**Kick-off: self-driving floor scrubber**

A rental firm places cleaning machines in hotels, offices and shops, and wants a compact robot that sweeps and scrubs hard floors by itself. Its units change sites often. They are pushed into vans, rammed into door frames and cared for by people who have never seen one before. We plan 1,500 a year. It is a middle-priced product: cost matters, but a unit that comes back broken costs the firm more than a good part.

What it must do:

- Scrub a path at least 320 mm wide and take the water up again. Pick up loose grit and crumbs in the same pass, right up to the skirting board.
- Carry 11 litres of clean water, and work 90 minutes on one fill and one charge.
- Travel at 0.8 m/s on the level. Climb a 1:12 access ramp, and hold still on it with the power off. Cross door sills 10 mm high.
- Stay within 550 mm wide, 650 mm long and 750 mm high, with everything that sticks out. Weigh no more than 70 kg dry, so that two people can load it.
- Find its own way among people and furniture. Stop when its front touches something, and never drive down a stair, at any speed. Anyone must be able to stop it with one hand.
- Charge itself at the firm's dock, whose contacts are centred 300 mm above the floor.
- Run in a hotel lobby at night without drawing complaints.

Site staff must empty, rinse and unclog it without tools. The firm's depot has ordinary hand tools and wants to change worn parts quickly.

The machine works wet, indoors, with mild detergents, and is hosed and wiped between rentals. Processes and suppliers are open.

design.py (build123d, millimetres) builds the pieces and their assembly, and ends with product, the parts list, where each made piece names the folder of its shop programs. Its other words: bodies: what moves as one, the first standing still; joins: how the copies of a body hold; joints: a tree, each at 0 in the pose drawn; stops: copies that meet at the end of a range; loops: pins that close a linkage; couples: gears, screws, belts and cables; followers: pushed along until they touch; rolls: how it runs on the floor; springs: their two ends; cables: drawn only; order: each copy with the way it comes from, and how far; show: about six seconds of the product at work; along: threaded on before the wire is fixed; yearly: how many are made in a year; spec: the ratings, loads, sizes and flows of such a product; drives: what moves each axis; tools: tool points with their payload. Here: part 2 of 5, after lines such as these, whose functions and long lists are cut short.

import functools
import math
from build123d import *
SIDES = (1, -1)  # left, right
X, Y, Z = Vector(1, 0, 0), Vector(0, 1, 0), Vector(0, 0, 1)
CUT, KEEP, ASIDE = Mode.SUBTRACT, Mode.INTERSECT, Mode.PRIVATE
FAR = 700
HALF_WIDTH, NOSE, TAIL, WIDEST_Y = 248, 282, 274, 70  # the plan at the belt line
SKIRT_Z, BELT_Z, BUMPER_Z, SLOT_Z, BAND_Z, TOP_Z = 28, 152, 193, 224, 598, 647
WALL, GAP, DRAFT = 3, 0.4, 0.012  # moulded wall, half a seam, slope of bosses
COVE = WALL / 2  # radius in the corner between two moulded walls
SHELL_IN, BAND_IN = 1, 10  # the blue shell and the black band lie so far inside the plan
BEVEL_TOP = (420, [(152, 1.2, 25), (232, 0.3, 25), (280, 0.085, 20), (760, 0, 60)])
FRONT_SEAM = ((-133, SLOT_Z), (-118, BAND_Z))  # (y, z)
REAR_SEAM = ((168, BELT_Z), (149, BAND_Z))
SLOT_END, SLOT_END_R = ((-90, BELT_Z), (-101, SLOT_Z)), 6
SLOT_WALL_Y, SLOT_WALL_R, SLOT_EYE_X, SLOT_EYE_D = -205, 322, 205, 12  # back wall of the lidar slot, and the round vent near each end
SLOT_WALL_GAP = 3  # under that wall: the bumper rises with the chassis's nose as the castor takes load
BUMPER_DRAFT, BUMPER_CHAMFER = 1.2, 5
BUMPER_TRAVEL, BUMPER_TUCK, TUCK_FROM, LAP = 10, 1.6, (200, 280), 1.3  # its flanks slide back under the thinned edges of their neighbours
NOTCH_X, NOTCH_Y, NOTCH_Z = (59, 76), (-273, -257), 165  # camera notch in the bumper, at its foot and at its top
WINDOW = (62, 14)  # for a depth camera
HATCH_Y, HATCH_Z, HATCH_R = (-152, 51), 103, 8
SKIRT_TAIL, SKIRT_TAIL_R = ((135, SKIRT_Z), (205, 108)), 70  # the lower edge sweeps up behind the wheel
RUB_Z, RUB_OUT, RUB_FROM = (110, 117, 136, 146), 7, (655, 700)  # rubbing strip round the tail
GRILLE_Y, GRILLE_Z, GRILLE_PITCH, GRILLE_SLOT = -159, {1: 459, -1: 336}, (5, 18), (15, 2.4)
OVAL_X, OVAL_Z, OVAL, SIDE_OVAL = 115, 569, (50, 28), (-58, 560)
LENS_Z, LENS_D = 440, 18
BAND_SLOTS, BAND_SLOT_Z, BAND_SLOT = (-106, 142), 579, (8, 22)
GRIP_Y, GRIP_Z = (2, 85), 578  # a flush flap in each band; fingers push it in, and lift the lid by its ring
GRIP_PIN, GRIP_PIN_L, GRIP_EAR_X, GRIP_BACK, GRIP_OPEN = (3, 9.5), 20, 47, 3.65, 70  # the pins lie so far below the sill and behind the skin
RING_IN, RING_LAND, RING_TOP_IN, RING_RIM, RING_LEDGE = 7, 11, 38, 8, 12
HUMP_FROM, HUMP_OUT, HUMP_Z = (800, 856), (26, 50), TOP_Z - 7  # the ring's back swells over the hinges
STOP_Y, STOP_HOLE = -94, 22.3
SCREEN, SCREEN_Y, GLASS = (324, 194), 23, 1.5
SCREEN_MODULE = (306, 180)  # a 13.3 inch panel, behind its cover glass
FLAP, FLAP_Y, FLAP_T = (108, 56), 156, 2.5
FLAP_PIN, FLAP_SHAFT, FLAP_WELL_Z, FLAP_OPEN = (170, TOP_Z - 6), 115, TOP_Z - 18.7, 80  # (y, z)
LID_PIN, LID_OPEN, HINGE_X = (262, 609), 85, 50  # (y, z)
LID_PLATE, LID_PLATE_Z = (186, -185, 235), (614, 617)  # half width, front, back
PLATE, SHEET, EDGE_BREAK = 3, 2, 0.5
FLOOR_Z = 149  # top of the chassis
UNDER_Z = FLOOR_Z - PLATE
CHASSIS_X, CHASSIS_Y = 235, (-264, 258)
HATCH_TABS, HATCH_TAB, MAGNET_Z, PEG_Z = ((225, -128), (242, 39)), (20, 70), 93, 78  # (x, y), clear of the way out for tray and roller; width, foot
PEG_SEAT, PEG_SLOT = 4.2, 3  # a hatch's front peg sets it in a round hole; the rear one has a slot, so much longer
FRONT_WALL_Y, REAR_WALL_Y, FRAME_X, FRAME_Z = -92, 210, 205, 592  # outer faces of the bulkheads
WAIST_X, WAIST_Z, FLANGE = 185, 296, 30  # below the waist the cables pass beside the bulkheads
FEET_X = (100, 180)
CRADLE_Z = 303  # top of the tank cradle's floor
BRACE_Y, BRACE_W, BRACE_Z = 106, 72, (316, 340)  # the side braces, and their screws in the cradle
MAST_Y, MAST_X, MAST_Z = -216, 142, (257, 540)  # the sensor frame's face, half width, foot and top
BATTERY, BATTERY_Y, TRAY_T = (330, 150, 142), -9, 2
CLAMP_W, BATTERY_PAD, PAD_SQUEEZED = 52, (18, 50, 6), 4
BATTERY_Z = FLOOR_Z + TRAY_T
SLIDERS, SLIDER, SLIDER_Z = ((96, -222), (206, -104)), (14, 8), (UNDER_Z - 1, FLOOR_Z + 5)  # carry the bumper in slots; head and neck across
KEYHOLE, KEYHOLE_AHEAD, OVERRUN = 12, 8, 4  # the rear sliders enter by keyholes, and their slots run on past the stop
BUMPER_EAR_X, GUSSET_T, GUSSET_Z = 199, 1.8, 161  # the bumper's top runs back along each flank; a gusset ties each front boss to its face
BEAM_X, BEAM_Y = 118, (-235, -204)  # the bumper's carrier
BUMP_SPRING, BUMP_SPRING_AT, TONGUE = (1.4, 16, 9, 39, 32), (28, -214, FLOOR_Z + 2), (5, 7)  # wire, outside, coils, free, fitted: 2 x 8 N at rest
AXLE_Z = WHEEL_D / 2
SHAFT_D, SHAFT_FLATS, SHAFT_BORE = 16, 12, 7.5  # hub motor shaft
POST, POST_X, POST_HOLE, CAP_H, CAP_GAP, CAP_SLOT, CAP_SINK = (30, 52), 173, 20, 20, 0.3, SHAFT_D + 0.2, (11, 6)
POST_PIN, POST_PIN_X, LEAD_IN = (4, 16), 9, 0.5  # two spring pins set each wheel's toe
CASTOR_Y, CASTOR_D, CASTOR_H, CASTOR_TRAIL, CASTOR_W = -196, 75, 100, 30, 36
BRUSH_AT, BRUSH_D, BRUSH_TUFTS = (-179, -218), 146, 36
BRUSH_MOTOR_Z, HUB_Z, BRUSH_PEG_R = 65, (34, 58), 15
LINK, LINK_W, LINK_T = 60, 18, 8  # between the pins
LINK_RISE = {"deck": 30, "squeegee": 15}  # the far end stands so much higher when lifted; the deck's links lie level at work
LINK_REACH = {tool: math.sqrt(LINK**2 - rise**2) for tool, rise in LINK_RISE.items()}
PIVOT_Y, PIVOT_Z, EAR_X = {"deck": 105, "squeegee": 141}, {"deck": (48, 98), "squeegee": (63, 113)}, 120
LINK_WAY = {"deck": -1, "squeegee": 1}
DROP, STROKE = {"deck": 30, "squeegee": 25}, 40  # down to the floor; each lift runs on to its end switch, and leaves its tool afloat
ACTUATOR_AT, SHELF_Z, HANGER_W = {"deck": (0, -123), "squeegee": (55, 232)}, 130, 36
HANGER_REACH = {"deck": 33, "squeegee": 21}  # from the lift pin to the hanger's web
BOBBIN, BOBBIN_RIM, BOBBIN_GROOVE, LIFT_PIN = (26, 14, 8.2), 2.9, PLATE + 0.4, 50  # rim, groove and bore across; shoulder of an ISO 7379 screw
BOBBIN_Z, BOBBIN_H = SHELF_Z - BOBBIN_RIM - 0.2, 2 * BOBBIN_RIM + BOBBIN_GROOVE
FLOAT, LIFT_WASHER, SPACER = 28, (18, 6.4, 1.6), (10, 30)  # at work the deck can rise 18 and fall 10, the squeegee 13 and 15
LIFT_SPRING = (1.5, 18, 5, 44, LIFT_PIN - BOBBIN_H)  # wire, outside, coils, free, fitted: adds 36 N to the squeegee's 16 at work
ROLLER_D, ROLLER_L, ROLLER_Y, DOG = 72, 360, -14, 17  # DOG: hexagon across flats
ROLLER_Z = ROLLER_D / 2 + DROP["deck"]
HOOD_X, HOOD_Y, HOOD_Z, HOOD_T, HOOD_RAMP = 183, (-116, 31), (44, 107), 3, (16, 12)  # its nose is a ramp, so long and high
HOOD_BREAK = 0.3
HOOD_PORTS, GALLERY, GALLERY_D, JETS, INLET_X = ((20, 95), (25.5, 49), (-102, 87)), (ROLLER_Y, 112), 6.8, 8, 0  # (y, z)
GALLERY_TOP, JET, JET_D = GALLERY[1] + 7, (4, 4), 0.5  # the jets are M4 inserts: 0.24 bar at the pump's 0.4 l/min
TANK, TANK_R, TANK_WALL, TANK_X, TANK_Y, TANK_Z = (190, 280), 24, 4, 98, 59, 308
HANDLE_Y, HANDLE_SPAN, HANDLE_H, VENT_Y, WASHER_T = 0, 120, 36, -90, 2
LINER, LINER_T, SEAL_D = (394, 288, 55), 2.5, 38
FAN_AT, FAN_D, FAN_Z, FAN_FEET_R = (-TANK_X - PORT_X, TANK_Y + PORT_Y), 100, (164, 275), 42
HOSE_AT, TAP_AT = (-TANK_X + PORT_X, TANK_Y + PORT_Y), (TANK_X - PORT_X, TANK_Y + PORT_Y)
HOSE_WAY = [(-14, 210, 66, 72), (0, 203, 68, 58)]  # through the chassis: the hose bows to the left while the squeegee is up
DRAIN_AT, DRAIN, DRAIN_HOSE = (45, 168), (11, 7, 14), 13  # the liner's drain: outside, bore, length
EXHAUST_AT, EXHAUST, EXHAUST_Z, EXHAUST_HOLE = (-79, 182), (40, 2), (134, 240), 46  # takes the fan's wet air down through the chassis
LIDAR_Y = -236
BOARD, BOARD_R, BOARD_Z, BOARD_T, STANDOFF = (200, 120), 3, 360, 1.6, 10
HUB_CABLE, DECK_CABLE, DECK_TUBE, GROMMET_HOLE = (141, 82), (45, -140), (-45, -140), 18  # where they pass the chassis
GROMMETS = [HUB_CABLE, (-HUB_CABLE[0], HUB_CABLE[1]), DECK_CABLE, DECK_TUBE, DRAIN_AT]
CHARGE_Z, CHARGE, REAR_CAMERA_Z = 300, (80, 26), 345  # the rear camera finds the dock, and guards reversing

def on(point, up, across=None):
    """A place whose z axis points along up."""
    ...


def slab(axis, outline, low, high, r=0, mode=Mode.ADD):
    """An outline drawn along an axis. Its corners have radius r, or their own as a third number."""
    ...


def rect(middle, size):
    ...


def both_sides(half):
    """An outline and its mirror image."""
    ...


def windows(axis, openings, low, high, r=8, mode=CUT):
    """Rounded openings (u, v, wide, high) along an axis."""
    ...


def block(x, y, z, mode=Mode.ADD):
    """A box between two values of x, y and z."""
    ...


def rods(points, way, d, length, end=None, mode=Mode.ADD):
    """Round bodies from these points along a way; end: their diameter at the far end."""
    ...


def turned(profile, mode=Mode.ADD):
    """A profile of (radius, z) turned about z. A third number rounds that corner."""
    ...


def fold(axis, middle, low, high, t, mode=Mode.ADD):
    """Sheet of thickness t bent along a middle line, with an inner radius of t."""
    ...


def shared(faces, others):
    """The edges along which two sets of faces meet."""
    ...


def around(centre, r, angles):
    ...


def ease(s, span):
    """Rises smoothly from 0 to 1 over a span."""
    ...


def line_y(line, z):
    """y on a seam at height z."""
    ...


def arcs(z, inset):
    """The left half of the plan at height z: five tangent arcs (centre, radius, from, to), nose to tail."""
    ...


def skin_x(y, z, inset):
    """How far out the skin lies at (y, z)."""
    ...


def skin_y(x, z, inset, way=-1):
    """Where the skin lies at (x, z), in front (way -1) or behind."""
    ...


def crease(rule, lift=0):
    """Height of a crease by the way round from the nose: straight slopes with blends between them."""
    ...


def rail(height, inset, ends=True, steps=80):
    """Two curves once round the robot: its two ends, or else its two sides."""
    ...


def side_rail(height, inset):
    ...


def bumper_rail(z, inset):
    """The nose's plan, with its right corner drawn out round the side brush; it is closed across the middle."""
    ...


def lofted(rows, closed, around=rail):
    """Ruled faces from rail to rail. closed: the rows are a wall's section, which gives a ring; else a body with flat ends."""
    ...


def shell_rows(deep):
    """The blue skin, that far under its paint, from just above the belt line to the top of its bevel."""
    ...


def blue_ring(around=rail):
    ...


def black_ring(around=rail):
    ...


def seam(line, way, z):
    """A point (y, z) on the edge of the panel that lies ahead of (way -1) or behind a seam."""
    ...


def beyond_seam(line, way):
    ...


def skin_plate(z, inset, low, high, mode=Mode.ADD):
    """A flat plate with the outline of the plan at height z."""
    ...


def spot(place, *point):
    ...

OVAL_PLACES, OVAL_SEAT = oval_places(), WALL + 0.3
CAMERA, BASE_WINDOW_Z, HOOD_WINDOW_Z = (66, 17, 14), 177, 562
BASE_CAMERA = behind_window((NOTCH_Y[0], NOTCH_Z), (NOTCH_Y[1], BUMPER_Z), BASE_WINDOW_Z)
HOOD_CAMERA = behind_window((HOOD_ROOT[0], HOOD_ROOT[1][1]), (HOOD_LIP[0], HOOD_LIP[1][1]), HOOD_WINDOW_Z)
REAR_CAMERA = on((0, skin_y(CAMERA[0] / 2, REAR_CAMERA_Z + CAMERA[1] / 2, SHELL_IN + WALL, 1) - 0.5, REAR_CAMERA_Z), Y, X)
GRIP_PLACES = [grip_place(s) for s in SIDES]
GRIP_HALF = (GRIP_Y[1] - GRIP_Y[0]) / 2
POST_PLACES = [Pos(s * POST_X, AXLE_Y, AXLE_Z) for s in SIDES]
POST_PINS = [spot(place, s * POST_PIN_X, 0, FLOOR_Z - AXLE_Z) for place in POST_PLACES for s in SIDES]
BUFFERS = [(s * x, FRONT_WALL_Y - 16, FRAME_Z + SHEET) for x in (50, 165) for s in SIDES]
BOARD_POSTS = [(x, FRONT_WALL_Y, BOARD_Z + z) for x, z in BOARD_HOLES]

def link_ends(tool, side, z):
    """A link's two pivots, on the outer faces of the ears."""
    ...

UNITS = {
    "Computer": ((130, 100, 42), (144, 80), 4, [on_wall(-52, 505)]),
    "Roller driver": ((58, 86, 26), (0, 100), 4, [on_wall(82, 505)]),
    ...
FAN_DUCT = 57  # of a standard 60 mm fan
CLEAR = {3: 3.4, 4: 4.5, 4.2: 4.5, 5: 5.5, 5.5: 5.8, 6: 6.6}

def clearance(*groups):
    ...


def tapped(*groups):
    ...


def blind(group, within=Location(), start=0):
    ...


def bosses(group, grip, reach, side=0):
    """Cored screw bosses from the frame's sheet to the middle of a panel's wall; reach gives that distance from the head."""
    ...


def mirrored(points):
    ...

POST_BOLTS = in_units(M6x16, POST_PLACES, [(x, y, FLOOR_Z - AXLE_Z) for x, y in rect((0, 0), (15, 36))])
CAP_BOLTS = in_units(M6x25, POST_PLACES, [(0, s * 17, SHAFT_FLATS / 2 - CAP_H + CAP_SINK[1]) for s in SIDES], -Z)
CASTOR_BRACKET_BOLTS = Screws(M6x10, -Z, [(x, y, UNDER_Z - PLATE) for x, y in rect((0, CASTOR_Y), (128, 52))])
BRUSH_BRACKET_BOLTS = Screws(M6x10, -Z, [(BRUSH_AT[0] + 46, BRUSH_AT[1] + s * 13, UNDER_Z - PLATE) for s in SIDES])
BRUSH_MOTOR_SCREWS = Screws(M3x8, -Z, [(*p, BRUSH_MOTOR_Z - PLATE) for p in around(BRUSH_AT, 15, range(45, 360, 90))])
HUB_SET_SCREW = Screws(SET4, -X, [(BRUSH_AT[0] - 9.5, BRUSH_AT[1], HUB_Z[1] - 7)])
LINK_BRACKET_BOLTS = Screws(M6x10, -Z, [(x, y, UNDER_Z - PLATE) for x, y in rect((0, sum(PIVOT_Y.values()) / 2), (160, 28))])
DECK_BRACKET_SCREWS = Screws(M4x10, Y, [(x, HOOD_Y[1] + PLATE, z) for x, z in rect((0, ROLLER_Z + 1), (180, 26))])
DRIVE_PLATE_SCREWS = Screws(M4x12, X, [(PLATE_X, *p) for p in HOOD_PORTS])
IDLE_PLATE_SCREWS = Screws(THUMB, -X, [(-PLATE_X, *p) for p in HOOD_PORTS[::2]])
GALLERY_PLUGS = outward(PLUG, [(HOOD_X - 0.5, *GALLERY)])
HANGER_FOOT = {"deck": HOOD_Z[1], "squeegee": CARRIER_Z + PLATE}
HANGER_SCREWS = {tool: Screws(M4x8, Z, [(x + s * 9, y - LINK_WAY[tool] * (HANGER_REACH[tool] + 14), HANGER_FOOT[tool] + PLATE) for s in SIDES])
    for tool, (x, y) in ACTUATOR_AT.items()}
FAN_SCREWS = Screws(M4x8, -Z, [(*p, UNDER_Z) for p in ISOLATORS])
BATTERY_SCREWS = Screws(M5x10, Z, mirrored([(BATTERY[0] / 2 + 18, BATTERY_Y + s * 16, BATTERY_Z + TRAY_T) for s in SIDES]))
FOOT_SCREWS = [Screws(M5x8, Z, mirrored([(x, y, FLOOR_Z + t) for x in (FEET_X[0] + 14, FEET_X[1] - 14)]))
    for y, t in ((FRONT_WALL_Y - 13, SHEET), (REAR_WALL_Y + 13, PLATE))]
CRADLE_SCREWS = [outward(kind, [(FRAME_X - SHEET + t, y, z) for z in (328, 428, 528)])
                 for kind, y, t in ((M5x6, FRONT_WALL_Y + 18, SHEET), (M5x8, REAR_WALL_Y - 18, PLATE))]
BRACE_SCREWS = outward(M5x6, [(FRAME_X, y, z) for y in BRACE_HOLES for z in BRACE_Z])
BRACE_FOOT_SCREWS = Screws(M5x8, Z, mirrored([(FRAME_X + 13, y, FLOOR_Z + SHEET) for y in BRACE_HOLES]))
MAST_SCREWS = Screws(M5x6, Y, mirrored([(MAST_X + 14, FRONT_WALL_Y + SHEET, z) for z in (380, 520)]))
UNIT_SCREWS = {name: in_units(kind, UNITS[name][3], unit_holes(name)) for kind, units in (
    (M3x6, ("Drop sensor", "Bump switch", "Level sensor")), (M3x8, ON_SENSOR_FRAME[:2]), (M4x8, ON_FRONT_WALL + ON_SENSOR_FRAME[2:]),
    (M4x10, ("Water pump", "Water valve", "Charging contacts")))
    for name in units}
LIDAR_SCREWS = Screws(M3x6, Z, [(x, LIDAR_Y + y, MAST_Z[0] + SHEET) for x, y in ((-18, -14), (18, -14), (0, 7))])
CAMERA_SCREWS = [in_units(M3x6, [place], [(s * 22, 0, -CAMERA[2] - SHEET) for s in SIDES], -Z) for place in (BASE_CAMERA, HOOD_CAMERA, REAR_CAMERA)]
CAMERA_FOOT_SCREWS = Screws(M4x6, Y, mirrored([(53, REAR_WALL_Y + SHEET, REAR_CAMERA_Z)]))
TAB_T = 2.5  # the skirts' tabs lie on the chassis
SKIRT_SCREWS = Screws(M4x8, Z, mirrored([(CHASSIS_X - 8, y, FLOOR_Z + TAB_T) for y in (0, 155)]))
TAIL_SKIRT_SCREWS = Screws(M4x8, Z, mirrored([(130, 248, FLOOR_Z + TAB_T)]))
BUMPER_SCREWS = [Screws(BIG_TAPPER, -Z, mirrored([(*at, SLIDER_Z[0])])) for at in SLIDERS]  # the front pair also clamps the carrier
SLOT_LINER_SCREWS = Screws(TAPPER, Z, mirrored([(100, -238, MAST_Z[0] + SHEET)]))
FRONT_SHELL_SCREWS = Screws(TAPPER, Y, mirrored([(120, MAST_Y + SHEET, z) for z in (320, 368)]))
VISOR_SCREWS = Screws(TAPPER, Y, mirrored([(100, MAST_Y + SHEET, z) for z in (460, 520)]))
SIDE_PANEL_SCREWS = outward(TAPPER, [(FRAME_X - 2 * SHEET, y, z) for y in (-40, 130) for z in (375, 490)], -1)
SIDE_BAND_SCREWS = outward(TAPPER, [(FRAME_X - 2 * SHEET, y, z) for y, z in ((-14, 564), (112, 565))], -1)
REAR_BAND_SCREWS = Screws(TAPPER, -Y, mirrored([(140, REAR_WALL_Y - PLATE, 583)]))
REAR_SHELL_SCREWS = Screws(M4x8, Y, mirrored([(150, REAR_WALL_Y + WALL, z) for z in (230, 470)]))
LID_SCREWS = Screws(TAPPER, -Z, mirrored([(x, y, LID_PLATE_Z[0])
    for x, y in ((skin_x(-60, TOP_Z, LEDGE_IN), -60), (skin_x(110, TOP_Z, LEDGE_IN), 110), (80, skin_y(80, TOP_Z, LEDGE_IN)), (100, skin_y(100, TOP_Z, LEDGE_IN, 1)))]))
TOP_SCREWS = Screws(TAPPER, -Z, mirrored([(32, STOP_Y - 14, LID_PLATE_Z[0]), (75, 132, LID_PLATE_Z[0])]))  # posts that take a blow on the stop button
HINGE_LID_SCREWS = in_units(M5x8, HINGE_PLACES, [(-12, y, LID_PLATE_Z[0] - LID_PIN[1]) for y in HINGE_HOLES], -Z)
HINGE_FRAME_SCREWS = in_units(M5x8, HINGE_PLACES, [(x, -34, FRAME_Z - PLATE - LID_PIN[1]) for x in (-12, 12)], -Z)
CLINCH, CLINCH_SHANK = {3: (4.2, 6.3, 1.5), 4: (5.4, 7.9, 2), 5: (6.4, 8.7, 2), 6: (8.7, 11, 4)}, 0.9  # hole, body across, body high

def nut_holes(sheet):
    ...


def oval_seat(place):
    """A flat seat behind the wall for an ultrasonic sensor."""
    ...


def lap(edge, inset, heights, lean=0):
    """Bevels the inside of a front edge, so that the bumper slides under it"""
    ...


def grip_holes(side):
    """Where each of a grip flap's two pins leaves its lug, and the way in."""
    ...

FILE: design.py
def make_side_band(side, drilled=True):
    with BuildPart() as band:
        add(black_ring(side_rail))
        slab("x", [seam(FRONT_SEAM, 1, FAR), seam(FRONT_SEAM, 1, 0), seam(REAR_SEAM, -1, 0), seam(REAR_SEAM, -1, FAR)], 100, FAR, mode=KEEP)
        bosses(SIDE_BAND_SCREWS, SHEET, lambda p: skin_x(p.Y, p.Z, BAND_IN + WALL / 2) - p.X, 1)
        windows("x", [(y, BAND_SLOT_Z, *BAND_SLOT) for y in BAND_SLOTS], FRAME_X, FAR, r=1.5)
        slab("x", rect((sum(GRIP_Y) / 2, BAND_Z), (2 * GRIP_HALF, 2 * (BAND_Z - GRIP_Z))), FRAME_X, FAR, 4, CUT)
        with BuildSketch(Plane(GRIP_PLACES[0]).offset(0.2 - WALL)) as lugs:  # for the flap's pins
            with Locations([(s * (GRIP_EAR_X + 2.3), 0) for s in SIDES]):
                Rectangle(4, 10)
        extrude(lugs.sketch, WALL - GRIP_PIN[1] - 4, taper=2.5)
        for point, way in grip_holes(1) * drilled:
            rods([point], way, FLAP_HOLES[0], 6, mode=CUT)
        if side < 0:
            mirror(about=Plane.YZ, mode=Mode.REPLACE)
            oval_seat(OVAL_PLACES[2])
            windows("x", [(*SIDE_OVAL, *OVAL)], -FAR, -FRAME_X, r=20)
    return band.part


def make_grip_flap(drilled=True):
    """Its two pads close against the back of the band."""
    half, low, high = GRIP_HALF - GAP, GRIP_PIN[0] + GAP, BAND_Z - GRIP_Z + GRIP_PIN[0] - 2 * GAP
    with BuildPart() as flap:
        with BuildSketch(Plane.XY.offset(-GRIP_BACK)) as outline:
            Polygon(*both_sides([(half, low), (half, high)]), align=None)
            fillet(outline.vertices().group_by(Axis.Y)[0], 3.6)
        extrude(outline.sketch, GRIP_BACK - 0.25, dir=Z, taper=1)
        for s in SIDES:  # pads and ears
            block((s * (half - 2), s * GRIP_EAR_X), (low, high - 4), (-GRIP_BACK - 2, -GRIP_BACK))
            with BuildSketch(Plane.XY.offset(-GRIP_BACK - 2)) as ear:
                with Locations((s * (GRIP_EAR_X - 1.4), 2.5)):
                    Rectangle(2.8, 12)
            extrude(ear.sketch, GRIP_BACK + 2 - GRIP_PIN[1] - 3.6, taper=1)
            x, y, _ = GRIP_TIPS[1]  # the spring's leg is seated between two ribs
            block((x + s * 0.6, x + s * 2.2), (y - 5, y + 3), (-GRIP_BACK - 2, -GRIP_BACK))
        if drilled:
            rods([(-2 * GRIP_EAR_X, 0, -GRIP_PIN[1])], X, FLAP_HOLES[1], 4 * GRIP_EAR_X, mode=CUT)
    return flap.part


def wells(deep):
    """Screw wells in the rear shell, that far under their face"""
    with BuildPart() as cones:
        rods([p.position - Y * deep for p in REAR_SHELL_SCREWS.places], Y, 13 + 2 * deep, 80, 16 + 2 * deep)
        fillet(cones.edges().group_by(Axis.Y)[0], COVE + deep)
    return cones.part


def shell_body(deep, around=rail):
    """All that lies more than so deep under the blue shell."""
    top = BAND_IN - GAP + deep + 0.5
    return lofted([(BELT_Z - 60, SHELL_IN + deep), (BELT_Z - 1, SHELL_IN + deep), shell_rows(deep)[1], (crease(BEVEL_TOP, 1.7), top), (TOP_Z, top)], False, around)


def make_rear_shell():
    with BuildPart() as shell:
        add(blue_ring())
        slab("x", beyond_seam(REAR_SEAM, 1), -FAR, FAR, mode=KEEP)
        add(wells(WALL) & shell_body(WALL / 2))
        fillet(shared(shell.faces().filter_by(GeomType.CONE), shell.faces().filter_by(GeomType.BSPLINE)), COVE)
        add(wells(0), mode=CUT)
        clearance(REAR_SHELL_SCREWS)
        windows("y", [(0, CHARGE_Z, CHARGE[0] + 2, CHARGE[1] + 2), (0, REAR_CAMERA_Z, *WINDOW)], REAR_WALL_Y, FAR, r=4)
    return shell.part


def edge_draft(top, front, back):
    """A top edge that runs along the pull falls away toward the seam"""
    slab("x", [(front - 10, top + 1), (front - 10, top - 0.01 * (back - front + 10)), (back + 100, top + 1)], -FAR, FAR, mode=CUT)


def make_rear_band():
    with BuildPart() as band:
        add(black_ring())
        slab("x", beyond_seam(REAR_SEAM, 1), -FAR, FAR, mode=KEEP)
        edge_draft(BAND_Z - GAP, REAR_SEAM[1][0], 235)
        bosses(REAR_BAND_SCREWS, PLATE, lambda p: skin_y(p.X, p.Z, BAND_IN + WALL / 2, 1) - p.Y)
    return band.part


# ---------------------------------------------------------------- base
def bumper_body(deep, foot=SKIRT_Z):
    """The bumper as a solid, that far under its face, with the camera notch."""
    rows = [(foot, deep + BUMPER_DRAFT * (foot - SKIRT_Z) / (BELT_Z - SKIRT_Z)), (BELT_Z - deep / 8, deep + BUMPER_DRAFT), (BUMPER_Z - deep, deep * 0.9 + BUMPER_CHAMFER)]
    flare, lean = ((v[1] - v[0]) / (BUMPER_Z - NOTCH_Z) for v in (NOTCH_X, NOTCH_Y))
    with BuildPart() as notch:
        for z in (NOTCH_Z - deep, BUMPER_Z + 5):
            with BuildSketch(Plane.XY.offset(z)):
                wide, back = (v[0] + (z - NOTCH_Z) * slope + deep * math.hypot(1, slope) for v, slope in ((NOTCH_X, flare), (NOTCH_Y, lean)))
                Polygon(*both_sides([(wide, -NOSE - 10), (wide, back)]), align=None)
        loft(ruled=True)
    return lofted(rows, False, bumper_rail) - notch.part


def hatch_outline(grown):
    (front, back), top = HATCH_Y, HATCH_Z + grown
    return [(front - grown, 0), (back + grown, 0), (back + grown, top, HATCH_R + grown), (front - grown, top, HATCH_R + grown)]


BUMPER_END = ((SLOT_END[0][0] - GAP + 2.5, 0), (SLOT_END[0][0] - GAP, BELT_Z + 0.5))  # its rear edge below the belt line


def bumper_hollow():
    with BuildPart() as hollow:
        add(bumper_body(WALL, SKIRT_Z - 5))
        fillet(hollow.edges().filter_by(lambda e: (e @ 0.5).Z > NOTCH_Z - 2 * WALL and (e @ 0.5).Y < 0), COVE)
    return hollow.part


def bumper_window():
    return windows("y", [(0, BASE_WINDOW_Z - 1, *WINDOW)], -NOSE - 60, NOTCH_Y[1], mode=ASIDE)


def bumper_gussets():
    root = BUMPER_Z - WALL
    section = both_sides([(GUSSET_T / 2, root + WALL / 2), (GUSSET_T / 2 - DRAFT * (root - GUSSET_Z), GUSSET_Z)])
    with BuildPart() as gussets:
        for x, y in mirrored(SLIDERS[:1]):
            slab("y", [(x + u, z) for u, z in section], -NOSE, y)
        add(bumper_body(WALL / 2), mode=KEEP)
    return gussets.part


def make_bumper(window=True):
    with BuildPart() as bumper:
        add(bumper_body(0))
        add(bumper_hollow(), mode=CUT)
        slab("x", [*BUMPER_END, seam(SLOT_END, -1, SLOT_Z), (-FAR, SLOT_Z), (-FAR, 0)], -FAR, FAR, mode=KEEP)
        slab("x", hatch_outline(GAP), -FAR, FAR, mode=CUT)
        with BuildSketch(Plane.XY.offset(BUMPER_Z - 2 * WALL)):
            with Locations((0, SLOT_WALL_Y + SLOT_WALL_R)):
                Circle(SLOT_WALL_R - WALL)
            Rectangle(2 * BUMPER_EAR_X, FAR, mode=KEEP)
        extrude(amount=4 * WALL, mode=CUT)
        add(bumper_gussets())
        for screws, carrier in zip(BUMPER_SCREWS, (SHEET, 0)):
            bosses(screws, SLIDER_Z[1] - SLIDER_Z[0] + carrier, lambda p: BUMPER_Z - WALL / 2 - p.Z)
        if window:
            add(bumper_window(), mode=CUT)
    return bumper.part


def slot_eyes():
    """The vents in the slot's back wall, and the way that each is drilled."""
    centre = Vector(0, SLOT_WALL_Y + SLOT_WALL_R, (BUMPER_Z + SLOT_Z) / 2 - 1)
    ways = [Vector(s * SLOT_EYE_X, -math.sqrt(SLOT_WALL_R**2 - SLOT_EYE_X**2)).normalized() for s in SIDES]
    return [(centre + way * SLOT_WALL_R, -way) for way in ways]


def make_slot_liner(drilled=True):
    top, foot, r = SLOT_Z - GAP, BUMPER_Z + SLOT_WALL_GAP, SLOT_WALL_R
    with BuildPart() as liner:
        turned([(r - WALL, top, COVE + WALL), (r + 100, top), (r + 100, top - WALL), (r, top - WALL, COVE), (r - 0.5, foot), (r - WALL + 0.5, foot)])
        add(liner.part.moved(Location((0, SLOT_WALL_Y + r, 0))), mode=Mode.REPLACE)
        block((-FAR, FAR), (-FAR, SLOT_END[1][0] - SLOT_END_R - 2), (0, FAR), KEEP)
        skin_plate(SLOT_Z, SHELL_IN + 1, BELT_Z, SLOT_Z + 5, KEEP)
        rods([(0, LIDAR_Y, top - WALL - 1)], Z, 47, WALL + 2, mode=CUT)
        bosses(SLOT_LINER_SCREWS, SHEET, lambda p: p.Z - top + WALL / 2)
        for point, way in slot_eyes() * drilled:
            rods([point - way], way, SLOT_EYE_D, 2 * WALL, mode=CUT)
    return liner.part


@functools.cache
def base_ring():
    return lofted([(SKIRT_Z - 5, 0), (BELT_Z, 0), (BELT_Z, WALL), (SKIRT_Z - 5, WALL)], True, side_rail)


def tab(head, way, reach):
    """A forked tab that runs from under a screw's head along a way to the middle of a wall"""
    with BuildPart() as fork:
        for x in (-9, reach):
            with BuildSketch(Plane.YZ.offset(x)):
                Polygon(*both_sides([(11 + DRAFT * x, -TAB_T - DRAFT * (x - 8)), (11 + DRAFT * x, DRAFT * (x - 2))]), align=None)
        loft(ruled=True)
        slab("z", [(-10, -2.4), (2.3, -2.25, 2.2), (2.3, 2.25, 2.2), (-10, 2.4)], -2 * TAB_T, TAB_T, mode=CUT)
    return fork.part.moved(on(head, Z, way))


def make_side_skirt(side):
    (y0, z0), (y1, z1) = SKIRT_TAIL
    knee = line_y(SLOT_END, BELT_Z) + GAP
    with BuildPart() as skirt:
        add(base_ring())
        slab("x", [(knee - 0.2, BELT_Z + 10), (knee + 2.5, z0), (y0, z0, SKIRT_TAIL_R),
            (REAR_SEAM[0][0] - GAP, z0 + (z1 - z0) * (REAR_SEAM[0][0] - GAP - y0) / (y1 - y0)), (REAR_SEAM[0][0] - GAP, BELT_Z + 10)], 100, FAR, mode=KEEP)
        slab("x", hatch_outline(GAP), 100, FAR, mode=CUT)
        lap(knee, 0, (0, FAR))
        add([tab(p.position, X, skin_x(p.position.Y, BELT_Z, WALL / 2) - p.position.X) for p in SKIRT_SCREWS.places[:2]])
        if side < 0:
            mirror(about=Plane.YZ, mode=Mode.REPLACE)
    return skirt.part


def tail_rows(deep):
    rub = lambda s: deep - RUB_OUT * ease(s, RUB_FROM)
    return [(SKIRT_Z, deep), *zip((z + k * deep / 3 for z, k in zip(RUB_Z, (1, 1, -1, -1))), (deep, rub, rub, deep))]


def make_rear_skirt():
    with BuildPart() as skirt:
        add(lofted([*tail_rows(0), (BELT_Z, 0), (BELT_Z, WALL), *tail_rows(WALL)[::-1]], True))
        start = REAR_SEAM[0][0] + GAP
        (y0, z0), (y1, z1) = SKIRT_TAIL
        slab("x", [(start, z0 + (z1 - z0) * (start - y0) / (y1 - y0)), (y1, z1), (FAR, z1), (FAR, FAR), (start, FAR)], -FAR, FAR, mode=KEEP)
        edge_draft(BELT_Z, start, 258)
        add([tab(p.position, Y, skin_y(p.position.X, BELT_Z, WALL / 2 + 0.3, 1) - p.position.Y) for p in TAIL_SKIRT_SCREWS.places])
    return skirt.part


MAGNETS = [(x, y, MAGNET_Z) for x, y in HATCH_TABS]


def make_hatch(side):
    with BuildPart() as hatch:
        add(base_ring())
        slab("x", [(y, max(z, SKIRT_Z), *r) for y, z, *r in hatch_outline(-GAP)], 100, FAR, mode=KEEP)
        lap(HATCH_Y[0], 0, (0, FAR))
        for x, y, z in MAGNETS:  # a cup for a magnet and a peg, at each chassis tab
            reach = skin_x(y, z, WALL / 2) - x
            rods([(x, y, z)], X, 16, reach, 16 + 2 * DRAFT * reach)
            rods([(x - PLATE, y, PEG_Z)], X, 3.7, reach + PLATE, 3.7 + 2 * DRAFT * (reach + PLATE))
            rods([(x, y, z)], X, 12.1, 3, mode=CUT)
            if reach > 8:
                rods([(x, y, z)], X, 10, reach - WALL / 2 - 0.4, 10 - 2 * DRAFT * reach, CUT)
        if side < 0:
            mirror(about=Plane.YZ, mode=Mode.REPLACE)
    return hatch.part


# ---------------------------------------------------------------- lid
def ring_rows(deep):
    """The ring's land and chamfer, that far under their paint."""
    swell = lambda inset, out: lambda s: inset - out * ease(s, HUMP_FROM)
    slope = (RING_TOP_IN - RING_IN) / (TOP_Z - BAND_Z - RING_LAND)
    low, knee, shoulder = RING_IN + deep, BAND_Z + RING_LAND - deep / 3, RING_TOP_IN - slope * (TOP_Z - HUMP_Z) + deep * 0.55
    return [(BAND_Z, swell(low, HUMP_OUT[0])), (knee, swell(low, HUMP_OUT[0])), (HUMP_Z - deep * 0.95, swell(shoulder, HUMP_OUT[1] - deep * 0.45)),
        (TOP_Z - deep, RING_TOP_IN + deep / 2)]


def ring_inside():
    """The rows of its inner face, from the top down. The corner under the shoulder is filled"""
    low, knee, (z, inset), (top, rim) = ring_rows(WALL)
    under, beside = COVE / (z - knee[0]), COVE / HUMP_OUT[1]
    return [(top, rim), (z + beside * (top - z), lambda s: inset(s) + beside * (rim - inset(s))), (z - COVE, lambda s: inset(s) + under * (knee[1](s) - inset(s))), knee, low]


def make_top_ring():
    rim, ledge, seat = RING_TOP_IN + RING_RIM, RING_TOP_IN + RING_RIM + RING_LEDGE, TOP_Z - WALL
    step = [(TOP_Z, rim), (seat, rim + 0.5), (seat, ledge), (seat - WALL, ledge + 0.3), (seat - WALL, rim - WALL + 0.5), (seat, rim - WALL)]
    with BuildPart() as ring:
        add(lofted(ring_rows(0) + step + ring_inside(), True))
        _, rebate, behind, _ = ring.edges().filter_by_position(Axis.Z, seat - 0.1, seat + 0.1).group_by(lambda e: round(abs((e @ 0).X)))
        fillet(rebate + behind, COVE)  # on both sides of the rebate's wall
        bosses(LID_SCREWS, LID_PLATE_Z[1] - LID_PLATE_Z[0], lambda p: seat - WALL / 2 - p.Z)
    return ring.part


FLAP_WELL, FLAP_HOLES = (FLAP[0] + 1, FLAP[1] + 1.7), (2.98, 3.3)  # a 3 h6 shaft is tight in the well, free in the flap
FLAP_WELL_Y, SWITCH_Y, SWITCH_HOLE = FLAP_Y + 0.35, FLAP_Y - 10, (19.2, 13)  # the main switch lies under the flap


def flap_well(deep, top):
    """The well under the flap, that far under its face."""
    with BuildPart() as well:
        with BuildSketch(Plane.XY.offset(top)):
            with Locations((0, FLAP_WELL_Y)):
                RectangleRounded(FLAP_WELL[0] + 2 * deep, FLAP_WELL[1] + 2 * deep, 4.5 + deep)
        extrude(amount=FLAP_WELL_Z - deep - top, taper=0.6)
        fillet(well.edges().group_by(Axis.Z)[0], COVE + deep)
    return well.part


def make_top_panel(drilled=True):
    with BuildPart() as panel:
        skin_plate(TOP_Z, RING_TOP_IN + RING_RIM + 0.7, TOP_Z - WALL, TOP_Z)
        fillet(panel.faces().sort_by(Axis.Z)[0].edges(), COVE)  # clears the corner of the ring's rebate
        add(flap_well(FLAP_T, TOP_Z - 1))
        fillet(panel.faces().filter_by(Plane.XY).sort_by(Axis.Z)[1].inner_wires().edges(), COVE)
        add(flap_well(0, TOP_Z), mode=CUT)
        front = FLAP_WELL_Y - FLAP_WELL[1] / 2
        for s in SIDES:  # the flap rests on two ribs
            slab("y", [(s * 35 + x, z) for x, z in both_sides([(1.2, FLAP_WELL_Z - 1), (1, TOP_Z - FLAP_T)])], front - 1, front + 4)
        windows("z", [(0, SCREEN_Y, SCREEN[0] + 1, SCREEN[1] + 1)], TOP_Z - GLASS, TOP_Z + 1, r=3)
        windows("z", [(0, SCREEN_Y, SCREEN_MODULE[0] + 1, SCREEN_MODULE[1] + 1), (0, SWITCH_Y, *SWITCH_HOLE)], LID_PLATE_Z[1], TOP_Z - 1, r=0.5)
        rods([(0, STOP_Y, TOP_Z - 2 * WALL)], Z, STOP_HOLE, 3 * WALL, mode=CUT)
        bosses(TOP_SCREWS, PLATE, lambda p: TOP_Z - WALL / 2 - p.Z)
        if drilled:
            rods([(-FLAP[0], *FLAP_PIN)], X, FLAP_HOLES[0], 2 * FLAP[0], mode=CUT)
    return panel.part


def make_flap(drilled=True):
    with BuildPart() as flap:
        slab("z", rect((0, FLAP_Y), (FLAP[0], FLAP[1] - 1)), TOP_Z - FLAP_T, TOP_Z, 4)
        y, z = FLAP_PIN
        for s in SIDES:  # ears for the pin
            with BuildSketch(Plane.XY.offset(TOP_Z - FLAP_T)) as root:
                with Locations((s * (FLAP[0] / 2 - 2), y)):
                    Rectangle(2.6, 9)
            extrude(root.sketch, z - 4 - TOP_Z + FLAP_T, taper=1)
        if drilled:
            rods([(-FLAP[0], y, z)], X, FLAP_HOLES[1], 2 * FLAP[0], mode=CUT)
    return flap.part


def make_lid_plate():
    half, front, back = LID_PLATE
    with BuildPart() as plate:
        slab("z", both_sides([(half - 60, front - 5, 30), (half + 2, front + 70, 30), (half + 2, back - 70, 30), (half - 60, back, 30)]), *LID_PLATE_Z)
        windows("z", [(0, STOP_Y, 46, 50), (0, SWITCH_Y, 36, 26), (0, SCREEN_Y, 220, 110), (110, 166, 30, 56)], LID_PLATE_Z[0], TOP_Z, r=12)
        windows("z", [(-TANK_X, TANK_Y + HANDLE_Y, HANDLE_SPAN, 38)], LID_PLATE_Z[0], TOP_Z, r=12)  # for the waste tank's handle
        clearance(LID_SCREWS, TOP_SCREWS, HINGE_LID_SCREWS)
    return plate.part


# ---------------------------------------------------------------- frame: laser-cut and folded steel
def spring_seats(end, way, long, low, high):
    """A window for each bumper spring, so long from its end along a way in y, with a tongue that enters the spring."""
    (wide, reach), half = TONGUE, BUMP_SPRING[1] / 2 + 1
    for s in SIDES:
        window = both_sides([(half, long), (half, 0), (wide / 2, 0), (wide / 2, reach)])
        slab("z", [(s * BUMP_SPRING_AT[0] + x, end + way * y) for x, y in window], low, high, 0.5, CUT)

def make_chassis():
    """Its front edge lies just behind the bumper at full travel, and takes a hard blow."""
    (front, back), narrow, (wide, foot) = CHASSIS_Y, HATCH_TABS[0][0], HATCH_TAB
    flank = [(narrow, -80, 0), (CHASSIS_X, -70, 4), (CHASSIS_X, 205, 20), (190, back - 8, 20), (120, back, 0)]
    with BuildPart() as chassis:
        slab("z", [(60, front, 0), (152, front + 10, 90), (213, -200, 90), (narrow, -146, 0), *flank, *((-x, y, r) for x, y, r in flank[::-1]),
            (-narrow, -146, 0), (8 - narrow, front + 5, 35), (-110, front + 5, 0), (-60, front, 0)], UNDER_Z, FLOOR_Z)
        for s in SIDES:
            for x, y in HATCH_TABS:
                windows("z", [(s * x, y, 20, wide + 2 * PLATE)], 0, FAR, r=1)
                fold("y", [(s * (x - 14), FLOOR_Z - PLATE / 2), (s * (x - PLATE / 2), FLOOR_Z - PLATE / 2), (s * (x - PLATE / 2), foot)], y - wide / 2, y + wide / 2, PLATE)
        windows("x", [(y, PEG_Z, PEG_SEAT + play, PEG_SEAT) for (_, y), play in zip(HATCH_TABS, (0, PEG_SLOT))], -FAR, FAR)
        ways = [*HOSE_WAY, (*BRUSH_AT, 42, 42), *((*at, GROMMET_HOLE, GROMMET_HOLE) for at in GROMMETS), *((*at, 22, 22) for at in ACTUATOR_AT.values())]
        ways += [(p.position.X, p.position.Y, 8, 8) for p in UNITS["Drop sensor"][3]]
        vents = [(FAN_AT[0] + 10 * k, FAN_AT[1] + 10, 5.4, 30) for k in range(-2, 3)]  # for the fan motor's cooling air
        windows("z", ways + vents, UNDER_Z - 1, FLOOR_Z + 1, r=21)
        rods([(*EXHAUST_AT, UNDER_Z)], Z, EXHAUST_HOLE, PLATE, mode=CUT)
        for at, (start, end) in zip(SLIDERS, ((0, BUMPER_TRAVEL), (-KEYHOLE_AHEAD, BUMPER_TRAVEL + OVERRUN))):
            windows("z", [(x, y + (start + end) / 2, SLIDER[1] + 0.6, SLIDER[1] + end - start) for x, y in mirrored([at])], UNDER_Z - 1, FLOOR_Z + 1)
        rods([(x, y - KEYHOLE_AHEAD, UNDER_Z) for x, y in mirrored(SLIDERS[1:])], Z, KEYHOLE, PLATE, mode=CUT)
        spring_seats(BUMP_SPRING_AT[1] + BUMP_SPRING[4], -1, BUMP_SPRING[4] + 3, UNDER_Z, FLOOR_Z)
        rods(POST_PINS, -Z, POST_PIN[0], PLATE, mode=CUT)
        clearance(POST_BOLTS, FAN_SCREWS)
        tapped(UNIT_SCREWS["Drop sensor"], UNIT_SCREWS["Bump switch"])
        nut_holes("Chassis-1")
    return chassis.part


def bulkhead(face, way, lip_x, t):
    """A cross wall whose outer face looks along way in y: feet and a top lip folded outward, side flanges inward."""
    mid, foot, top, flank, root = face - way * t / 2, FLOOR_Z + t / 2, FRAME_Z - t / 2, FRAME_X - SHEET + t / 2, 8
    edge = FRAME_X - root
    slab("y", both_sides([(WAIST_X, FLOOR_Z + root), (WAIST_X, WAIST_Z - 12, 6), (edge, WAIST_Z), (edge, FRAME_Z - root, 4)]), mid - t / 2, mid + t / 2)
    fold("x", [(mid, FRAME_Z - 2 * root), (mid, top), (face + way * FLANGE, top)], -lip_x, lip_x, t)
    for s in SIDES:
        fold("x", [(mid, foot + 2 * root), (mid, foot), (face + way * 22, foot)], *sorted(s * x for x in FEET_X), t)
        fold("z", [(s * (edge - root), mid), (s * flank, mid), (s * flank, face - way * FLANGE)], CRADLE_Z + 4, MAST_Z[1] + 2, t)


def make_front_bulkhead():
    with BuildPart() as wall:
        bulkhead(FRONT_WALL_Y, -1, WAIST_X, SHEET)
        windows("y", [(0, BOARD_Z, 150, 54)], FRONT_WALL_Y - 1, FRONT_WALL_Y + SHEET + 1)
        clearance(FOOT_SCREWS[0], CRADLE_SCREWS[0], MAST_SCREWS)
        rods(BOARD_POSTS, Y, CLINCH[3][0], SHEET, mode=CUT)
        nut_holes("Front bulkhead-1")
    return wall.part


def make_rear_bulkhead():
    with BuildPart() as wall:
        bulkhead(REAR_WALL_Y, 1, HINGE_X + 45, PLATE)
        windows("y", [(p.position.X, p.position.Z, 24, 18) for p in REAR_BAND_SCREWS.places], REAR_WALL_Y - PLATE, REAR_WALL_Y, r=4, mode=Mode.ADD)
        sights = [(p.position.X, p.position.Z, 20, 20) for p in UNITS["Level sensor"][3]]
        windows("y", [(-12.5, FLOOR_Z, 105, 170), (0, 425, 240, 110), (0, CHARGE_Z, 30, 14), *sights], REAR_WALL_Y - PLATE - 1, REAR_WALL_Y + 1, r=12)
        clearance(FOOT_SCREWS[1], CRADLE_SCREWS[1], HINGE_FRAME_SCREWS, REAR_BAND_SCREWS)
        tapped(UNIT_SCREWS["Level sensor"], CAMERA_FOOT_SCREWS)
        nut_holes("Rear bulkhead-1")
    return wall.part


def grip_stop():
    """The height of the cradle's edge that an open grip flap lies on."""
    opened = GRIP_PLACES[0] * Pos(0, 0, -GRIP_PIN[1]) * Rot(-GRIP_OPEN, 0, 0) * Pos(0, 0, GRIP_PIN[1])
    near, far = (spot(opened, -GRIP_EAR_X, y, -GRIP_BACK - 2) for y in (0, 10))
    return near.Z + (far.Z - near.Z) * (FRAME_X - SHEET - near.X) / (far.X - near.X) - 0.05


def make_cradle():
    """Holds the tanks, and ties the bulkheads together."""
    x, z, top = FRAME_X - 1.5 * SHEET, CRADLE_Z - SHEET / 2, FRAME_Z - 6
    ends, lip = (FRONT_WALL_Y + 2 * SHEET + 0.5, REAR_WALL_Y - 2 * PLATE - 0.5), 22
    with BuildPart() as cradle:
        fold("y", [(-x, top), (-x, z), (x, z), (x, top)], *ends, SHEET)
        windows("z", [(0, y, 2 * (WAIST_X + 6), 14) for y in ends], 0, FAR, r=3)
        for y, way in zip(ends, SIDES):  # lips stiffen the floor
            fold("x", [(y + way * 12, z), (y + way * SHEET / 2, z), (y + way * SHEET / 2, z - lip)], -WAIST_X, WAIST_X, SHEET)
        windows("x", [(45, 445, 130, 190), (SIDE_OVAL[0], top, 54, 82)], -FAR, FAR, r=10)
        windows("x", [(sum(GRIP_Y) / 2, top, 2 * GRIP_EAR_X + 6, 2 * (top - grip_stop()))], -FAR, FAR, r=2)
        rods([(*DRAIN_AT, 0)], Z, DRAIN[0] + 7, FAR, mode=CUT)
        windows("z", [*((*at, SEAL_D + 12, SEAL_D + 12) for at in (FAN_AT, HOSE_AT, TAP_AT)), *((s * TANK_X, 10, 120, 120) for s in SIDES)], 0, FAR, r=25)
        clearance(SIDE_PANEL_SCREWS, SIDE_BAND_SCREWS)
        nut_holes("Tank cradle-1")
    return cradle.part


def make_brace():
    """Ties the cradle to the chassis, so that the bulkheads can't sway fore and aft."""
    x, z = FRAME_X - SHEET / 2, FLOOR_Z + SHEET / 2
    with BuildPart() as brace:
        fold("y", [(x, BRACE_Z[1] + 9), (x, z), (x + 23, z)], BRACE_Y - BRACE_W / 2, BRACE_Y + BRACE_W / 2, SHEET)
        clearance(BRACE_SCREWS, BRACE_FOOT_SCREWS)
    return brace.part


def make_sensor_frame():
    """Carries lidar, cameras, loudspeaker, fan, front shell and visor."""
    (low, high), x, y, back = MAST_Z, MAST_X - SHEET / 2, MAST_Y + SHEET / 2, FRONT_WALL_Y - SHEET / 2
    tip, lean = spot(HOOD_CAMERA, 0, 8, -CAMERA[2] - SHEET / 2), Plane(HOOD_CAMERA).y_dir
    with BuildPart() as frame:
        fold("z", both_sides([(MAST_X + 24, back), (x, back), (x, y)]), low + 8, high, SHEET)
        fold("x", [(y, low + 16), (y, low + SHEET / 2), (LIDAR_Y - 21, low + SHEET / 2)], -115, 115, SHEET)
        fold("x", [(y, high - 8), (y, tip.Z - (tip.Y - y) * lean.Z / lean.Y), (tip.Y, tip.Z)], -32, 32, SHEET)
        windows("y", [(0, 345, 170, 110), (0, 497, 140, 50), (0, LENS_Z, 12, 12)], MAST_Y - 1, MAST_Y + SHEET + 1, r=12)
        windows("x", [(GRILLE_Y, GRILLE_Z[side], d, d) for side, d in zip(SIDES, (46, FAN_DUCT))], -FAR, FAR, r=30)
        windows("z", [(0, LIDAR_Y - 5, 10, 10)], low - 1, low + SHEET + 1)
        clearance(LIDAR_SCREWS, SLOT_LINER_SCREWS, FRONT_SHELL_SCREWS, VISOR_SCREWS, CAMERA_SCREWS[1])
        nut_holes("Sensor frame-1")
    return frame.part


def make_bumper_carrier():
    """Moves with the bumper: it holds the base camera and the two springs, and is what the bump switches see."""
    tip, lean, z = spot(BASE_CAMERA, 0, 7, -CAMERA[2] - SHEET / 2), Plane(BASE_CAMERA).y_dir, SLIDER_Z[1] + SHEET / 2
    knee, (front, back) = spot(BASE_CAMERA, 0, -6, -CAMERA[2] - SHEET / 2), BEAM_Y
    with BuildPart() as carrier:
        slab("z", rect((0, (front + back) / 2), (2 * BEAM_X, back - front)), SLIDER_Z[1], SLIDER_Z[1] + SHEET, 4)
        fold("x", [(tip.Y, tip.Z), (tip.Y - (tip.Z - z) * lean.Y / lean.Z, z), (back, z)], -12, 12, SHEET)
        fold("x", [(tip.Y, tip.Z), (knee.Y, knee.Z)], -29, 29, SHEET)
        spring_seats(BUMP_SPRING_AT[1], 1, BUMP_SPRING[4], SLIDER_Z[1], SLIDER_Z[1] + SHEET)
        clearance(CAMERA_SCREWS[0], BUMPER_SCREWS[0])
    return carrier.part


def make_slider():
    """Its head lies on the chassis, its neck runs in a slot, and the screw's head keeps it there."""
    (head, neck), (low, high), bore = (d / 2 for d in SLIDER), (z - FLOOR_Z for z in SLIDER_Z), CLEAR[5.5] / 2
    with BuildPart() as slider:
        turned([(bore, low), (neck - 0.3, low), (neck, low + 0.3), (neck, 0), (head, 0), (head, high), (bore, high)])
    return slider.part


def make_spring(wire, outer, coils, free, fitted):
    """A coil spring, drawn plain at its fitted length."""
    with BuildPart() as spring:
        Cylinder(outer / 2, fitted, align=(Align.CENTER, Align.CENTER, Align.MIN))
        Hole(outer / 2 - wire)
    return spring.part


def make_bumper_spring():
    return make_spring(*BUMP_SPRING)


def make_camera_bracket():
    """Stands the rear camera off the bulkhead."""
    foot, face, x = REAR_WALL_Y + SHEET / 2, REAR_CAMERA.position.Y - CAMERA[2] - SHEET / 2, CAMERA[0] / 2 + 7
    with BuildPart() as bracket:
        fold("z", both_sides([(x + 22, foot), (x, foot), (x, face)]), REAR_CAMERA_Z - 10, REAR_CAMERA_Z + 10, SHEET)
        clearance(CAMERA_SCREWS[2], CAMERA_FOOT_SCREWS)
    return bracket.part


def make_battery_tray():
    (long, wide, _), z = BATTERY, FLOOR_Z + TRAY_T / 2
    edge = wide / 2 + TRAY_T / 2 + 0.5
    with BuildPart() as tray:
        fold("x", [(BATTERY_Y - edge, z + 20), (BATTERY_Y - edge, z), (BATTERY_Y + edge, z), (BATTERY_Y + edge, z + 20)], -long / 2, long / 2, TRAY_T)
        slab("z", rect((0, BATTERY_Y), (long + 56, wide - 30)), FLOOR_Z, BATTERY_Z, 8)
        clearance(BATTERY_SCREWS)
    return tray.part


def make_battery_clamp():
    """Presses a foam pad on one end of the battery. With the right one off, the battery slides out on that side."""
    x, foot, top = BATTERY[0] / 2 + TRAY_T / 2 + 0.5, BATTERY_Z + TRAY_T / 2, BATTERY_Z + BATTERY[2] + PAD_SQUEEZED + TRAY_T / 2
    with BuildPart() as clamp:
        fold("y", [(x + 26, foot), (x, foot), (x, top), (x - BATTERY_PAD[0] - 6, top)], BATTERY_Y - CLAMP_W / 2, BATTERY_Y + CLAMP_W / 2, TRAY_T)
        clearance(BATTERY_SCREWS)
    return clamp.part


def make_bay_cover():
    """Keeps drips off the electronics while the tanks are lifted over them."""
    with BuildPart() as cover:
        with BuildSketch(Plane.XY.offset(FRAME_Z)):
            with BuildLine():
                for centre, r, start, end in arcs(FRAME_Z, BAND_IN + WALL + 2):
                    CenterArc((centre.real, centre.imag), r, math.degrees(start), math.degrees(end - start))
                mirror(about=Plane.YZ)
            make_face()
        extrude(amount=SHEET, dir=Z)
        block((-FAR, FAR), (FRONT_WALL_Y, FAR), (0, FAR), CUT)
        rods(BUFFERS, -Z, CLEAR[4], SHEET, mode=CUT)
    return cover.part


# ---------------------------------------------------------------- running gear
def make_wheel_post():
    low, high = SHAFT_FLATS / 2, UNDER_Z - AXLE_Z
    with BuildPart() as post:
        slab("z", rect((0, 0), POST), low, high)
        rods([(-POST[0], 0, (low + high) / 2)], X, POST_HOLE, 2 * POST[0], mode=CUT)
        for bolts in (POST_BOLTS, CAP_BOLTS):
            blind(bolts, POST_PLACES[0])
        rods([(s * POST_PIN_X, 0, high) for s in SIDES], -Z, *POST_PIN, mode=CUT)
    return post.part


def make_wheel_cap():
    """Clamps the hub motor's shaft by its flats."""
    top = SHAFT_FLATS / 2 - CAP_GAP
    with BuildPart() as cap:
        slab("z", rect((0, 0), POST), SHAFT_FLATS / 2 - CAP_H, top)
        slab("x", both_sides([(CAP_SLOT / 2, -SHAFT_FLATS / 2), (CAP_SLOT / 2, top - LEAD_IN), (CAP_SLOT / 2 + LEAD_IN, top)]), -POST[0], POST[0], mode=CUT)
        heads = [p.position - POST_PLACES[0].position for p in CAP_BOLTS.places[:2]]
        rods(heads, Z, CLEAR[6], CAP_H, mode=CUT)
        rods(heads, -Z, CAP_SINK[0], CAP_H, mode=CUT)
    return cap.part


def make_castor_bracket():
    x, low, high = 49, CASTOR_H + PLATE / 2, UNDER_Z - PLATE / 2
    with BuildPart() as bracket:
        fold("y", [(-x - 27, high), (-x, high), (-x, low), (x, low), (x, high), (x + 27, high)], CASTOR_Y - 41, CASTOR_Y + 41, PLATE)
        clearance(CASTOR_BRACKET_BOLTS)
        nut_holes("Castor bracket-1")
    return bracket.part


def make_brush_bracket():
    (x, y), low, high = BRUSH_AT, BRUSH_MOTOR_Z - PLATE / 2, UNDER_Z - PLATE / 2
    with BuildPart() as bracket:
        fold("y", [(x - 22, low), (x + 28, low), (x + 28, high), (x + 58, high)], y - 23, y + 23, PLATE)
        rods([(x, y, low - PLATE)], Z, 22.3, 2 * PLATE, mode=CUT)
        clearance(BRUSH_BRACKET_BOLTS, BRUSH_MOTOR_SCREWS)
    return bracket.part


HUB, HUB_FLANGE, HUB_BORE, HUB_BORE_Z, PEG_HOLE = 20, (40, 4), 8, 43, 5.2


def make_brush_hub():
    (low, high), (flange, thick) = HUB_Z, HUB_FLANGE
    with BuildPart() as hub:
        turned([(2.5, low), (flange / 2, low), (flange / 2, low + thick), (HUB / 2, low + thick), (HUB / 2, high - 0.5), (HUB / 2 - 0.5, high),
            (HUB_BORE / 2, high), (HUB_BORE / 2, HUB_BORE_Z), (2.5, HUB_BORE_Z)])
        rods([(s * BRUSH_PEG_R, 0, low) for s in SIDES], Z, PEG_HOLE, thick, mode=CUT)
        rods([(0, 0, HUB_SET_SCREW.places[0].position.Z)], -X, 4, HUB, mode=CUT)
    return hub.part


# ---------------------------------------------------------------- lifts
def pivot_holes(tool, end):
    rods([(-FAR / 2, p.Y, p.Z) for p in (link_ends(tool, 1, z)[end] for z in PIVOT_Z[tool])], X, 5, FAR, mode=CUT)


def make_link(chamfered=True):
    with BuildPart() as link:
        with BuildSketch():
            SlotCenterPoint((LINK / 2, 0), (0, 0), LINK_W)
            with Locations((0, 0), (LINK, 0)):
                Circle(4, mode=CUT)
        extrude(amount=LINK_T)
        if chamfered:  # leads the bushes in
            rods([(0, 0, 0), (LINK, 0, 0)], Z, 8 + 2 * LEAD_IN, LEAD_IN, 8, CUT)
    return link.part


def make_link_bracket():
    x, top, low = EAR_X - PLATE / 2, UNDER_Z - PLATE / 2, PIVOT_Z["deck"][0] - 11
    with BuildPart() as bracket:
        fold("y", [(-x, low), (-x, top), (x, top), (x, low)], PIVOT_Y["deck"] - 12, PIVOT_Y["squeegee"] + 12, PLATE)
        for tool in PIVOT_Y:
            pivot_holes(tool, 0)
        clearance(LINK_BRACKET_BOLTS)
    return bracket.part


def make_deck_bracket():
    x, y, tip = EAR_X - PLATE / 2, HOOD_Y[1] + PLATE / 2, PIVOT_Y["deck"] - LINK_REACH["deck"] + 10
    with BuildPart() as bracket:
        fold("z", [(-x, tip), (-x, y), (x, y), (x, tip)], HOOD_Z[0] + 2, PIVOT_Z["deck"][1] + LINK_RISE["deck"] + 10, PLATE)
        pivot_holes("deck", 1)
        clearance(DECK_BRACKET_SCREWS)
    return bracket.part


def make_hanger(tool):
    """Its fork runs in the bobbin's groove as the tool swings on its links."""
    (x, y), way, foot, shelf = ACTUATOR_AT[tool], -LINK_WAY[tool], HANGER_FOOT[tool] + PLATE / 2, SHELF_Z + PLATE / 2
    web = y + way * HANGER_REACH[tool]
    with BuildPart() as hanger:
        fold("x", [(y - way * 16, shelf), (web, shelf), (web, foot), (web + way * 21, foot)], x - HANGER_W / 2, x + HANGER_W / 2, PLATE)
        windows("z", [(x, web - way * 40, BOBBIN[1] + 0.6, 60)], SHELF_Z - 1, FAR)
        clearance(HANGER_SCREWS[tool])
    return hanger.part


def make_bobbin():
    """Hangs on the head of the lift pin, and rides up that pin when the tool meets a step. Its sleeve centres the spring, and ends the float."""
    rim, groove, bore = (d / 2 for d in BOBBIN)
    with BuildPart() as bobbin:
        turned([(bore, 0), (rim, 0), (rim, BOBBIN_RIM), (groove, BOBBIN_RIM), (groove, BOBBIN_H - BOBBIN_RIM), (rim, BOBBIN_H - BOBBIN_RIM), (rim, BOBBIN_H),
            (groove, BOBBIN_H), (groove, LIFT_PIN - FLOAT - LEAD_IN), (groove - LEAD_IN, LIFT_PIN - FLOAT), (bore, LIFT_PIN - FLOAT)])
    return bobbin.part


def make_squeegee_spring():
    return make_spring(*LIFT_SPRING)


# ---------------------------------------------------------------- roller deck
TRAY_Y, TRAY_Z, SILL_Z = (HOOD_Y[0] + HOOD_T + 0.4, -58.4), (HOOD_Z[0] + HOOD_T + 1, 78), 71
HOOD_DRAINS, HOOD_DRAIN = [(60 * k - 150, -79) for k in range(6)], 10
LIP_Y, LIP_Z, LIP_T = -50, HOOD_Z[0] + 4.5, 2


def lip_head(play):
    """The T by which the lip hangs in the hood, from its neck's underside round to its top."""
    half = [(LIP_Y, LIP_T / 2 + play), (LIP_Y - 3.2 + play, LIP_T / 2 + play), (LIP_Y - 3.2 + play, 2.3 + play), (LIP_Y - 5.8 - play, 2.3 + play)]
    return [(y, LIP_Z - z) for y, z in half] + [(y, LIP_Z + z) for y, z in half[::-1]]


def hood_section():
    """The extrusion. The bristles carry the dirt up a guide, and a fin turns it forward into the tray's channel. It has a T slot for the lip, a gallery and three ports."""
    (front, back), (low, high), (run, rise), t = HOOD_Y, HOOD_Z, HOOD_RAMP, HOOD_T
    (y, _), sill, rail, keeper = GALLERY, TRAY_Y[1] + 0.4, TRAY_Z[0], TRAY_Z[1] + 0.5
    outside = [(back, low), (back, high - 16), (back - 16, high), (y + 7, high), (y + 7, GALLERY_TOP), (y - 7, GALLERY_TOP), (y - 7, high), (front + 24, high),
        (front, high - 27), (front, low + rise), (front + run, low)]
    guide = [(LIP_Y, low), *lip_head(0.2), *around((ROLLER_Y, ROLLER_Z), ROLLER_D / 2 + 2, (198, 189, 180)), (sill + 4, SILL_Z), (sill, SILL_Z)]
    channel = [(sill, rail), (sill - 6, rail), (sill - 6, low + t), (front + 23, low + t), (front + 23, rail), (front + run, rail), (front + t, low + rise + 2),
        (front + t, keeper), (front + 12, keeper), (front + 20, 86), (front + 20, 96), (front + 26, high - 5), (-66, high - 5), (-63, high - t)]
    arch = [(-58, high - t), (-45, 95), (-43, 97), (-53, high - t), (back - 26, high - t), (back - 6, 84), (back - 6, 56), (back - 11, 50), (back - 11, low)]
    return outside + guide + channel + arch


def lip_section():
    """A rubber ramp that trails 2 above the floor: dirt passes under it, and the roller throws it up the ramp."""
    (y, low), (_, high), tip = lip_head(0)[0], lip_head(0)[-1], (ROLLER_Y - 23, DROP["deck"] + 2)
    return [*lip_head(0)[1:-1], (y + 1.6, high), (tip[0], tip[1] + 0.6), tip, (tip[0] - 2.2, tip[1]), (y + 0.6, low)]


def make_lip():
    with BuildPart() as lip:
        slab("x", lip_section(), 0.3 - HOOD_X, HOOD_X - 0.3)
    return lip.part


def jets():
    """Where each jet leaves the hood's roof, over the roller."""
    return [Vector((k - (JETS - 1) / 2) * ROLLER_L / JETS, GALLERY[0], HOOD_Z[1] - HOOD_T) for k in range(JETS)]


def make_hood():
    with BuildPart() as hood:
        slab("x", hood_section(), -HOOD_X, HOOD_X)
        chamfer(hood.faces().sort_by(Axis.X)[0].edges(), HOOD_BREAK)  # the hand that pulls the tray meets this end
        rods([(-HOOD_X, *GALLERY)], X, GALLERY_D, 2 * HOOD_X, mode=CUT)
        rods(jets(), Z, JET[0], GALLERY[1] - jets()[0].Z, mode=CUT)
        rods([(INLET_X, GALLERY[0], GALLERY_TOP)], -Z, 5, GALLERY_TOP - GALLERY[1], mode=CUT)
        rods([(*at, HOOD_Z[0]) for at in HOOD_DRAINS], Z, HOOD_DRAIN, HOOD_T, mode=CUT)
        rods([(*at, HOOD_Z[0]) for at in HOOD_DRAINS], Z, HOOD_DRAIN + 2 * HOOD_BREAK, HOOD_BREAK, HOOD_DRAIN, CUT)
        tapped(DECK_BRACKET_SCREWS, HANGER_SCREWS["deck"], GALLERY_PLUGS)
        for screws in (DRIVE_PLATE_SCREWS, IDLE_PLATE_SCREWS):
            blind(screws)
    return hood.part
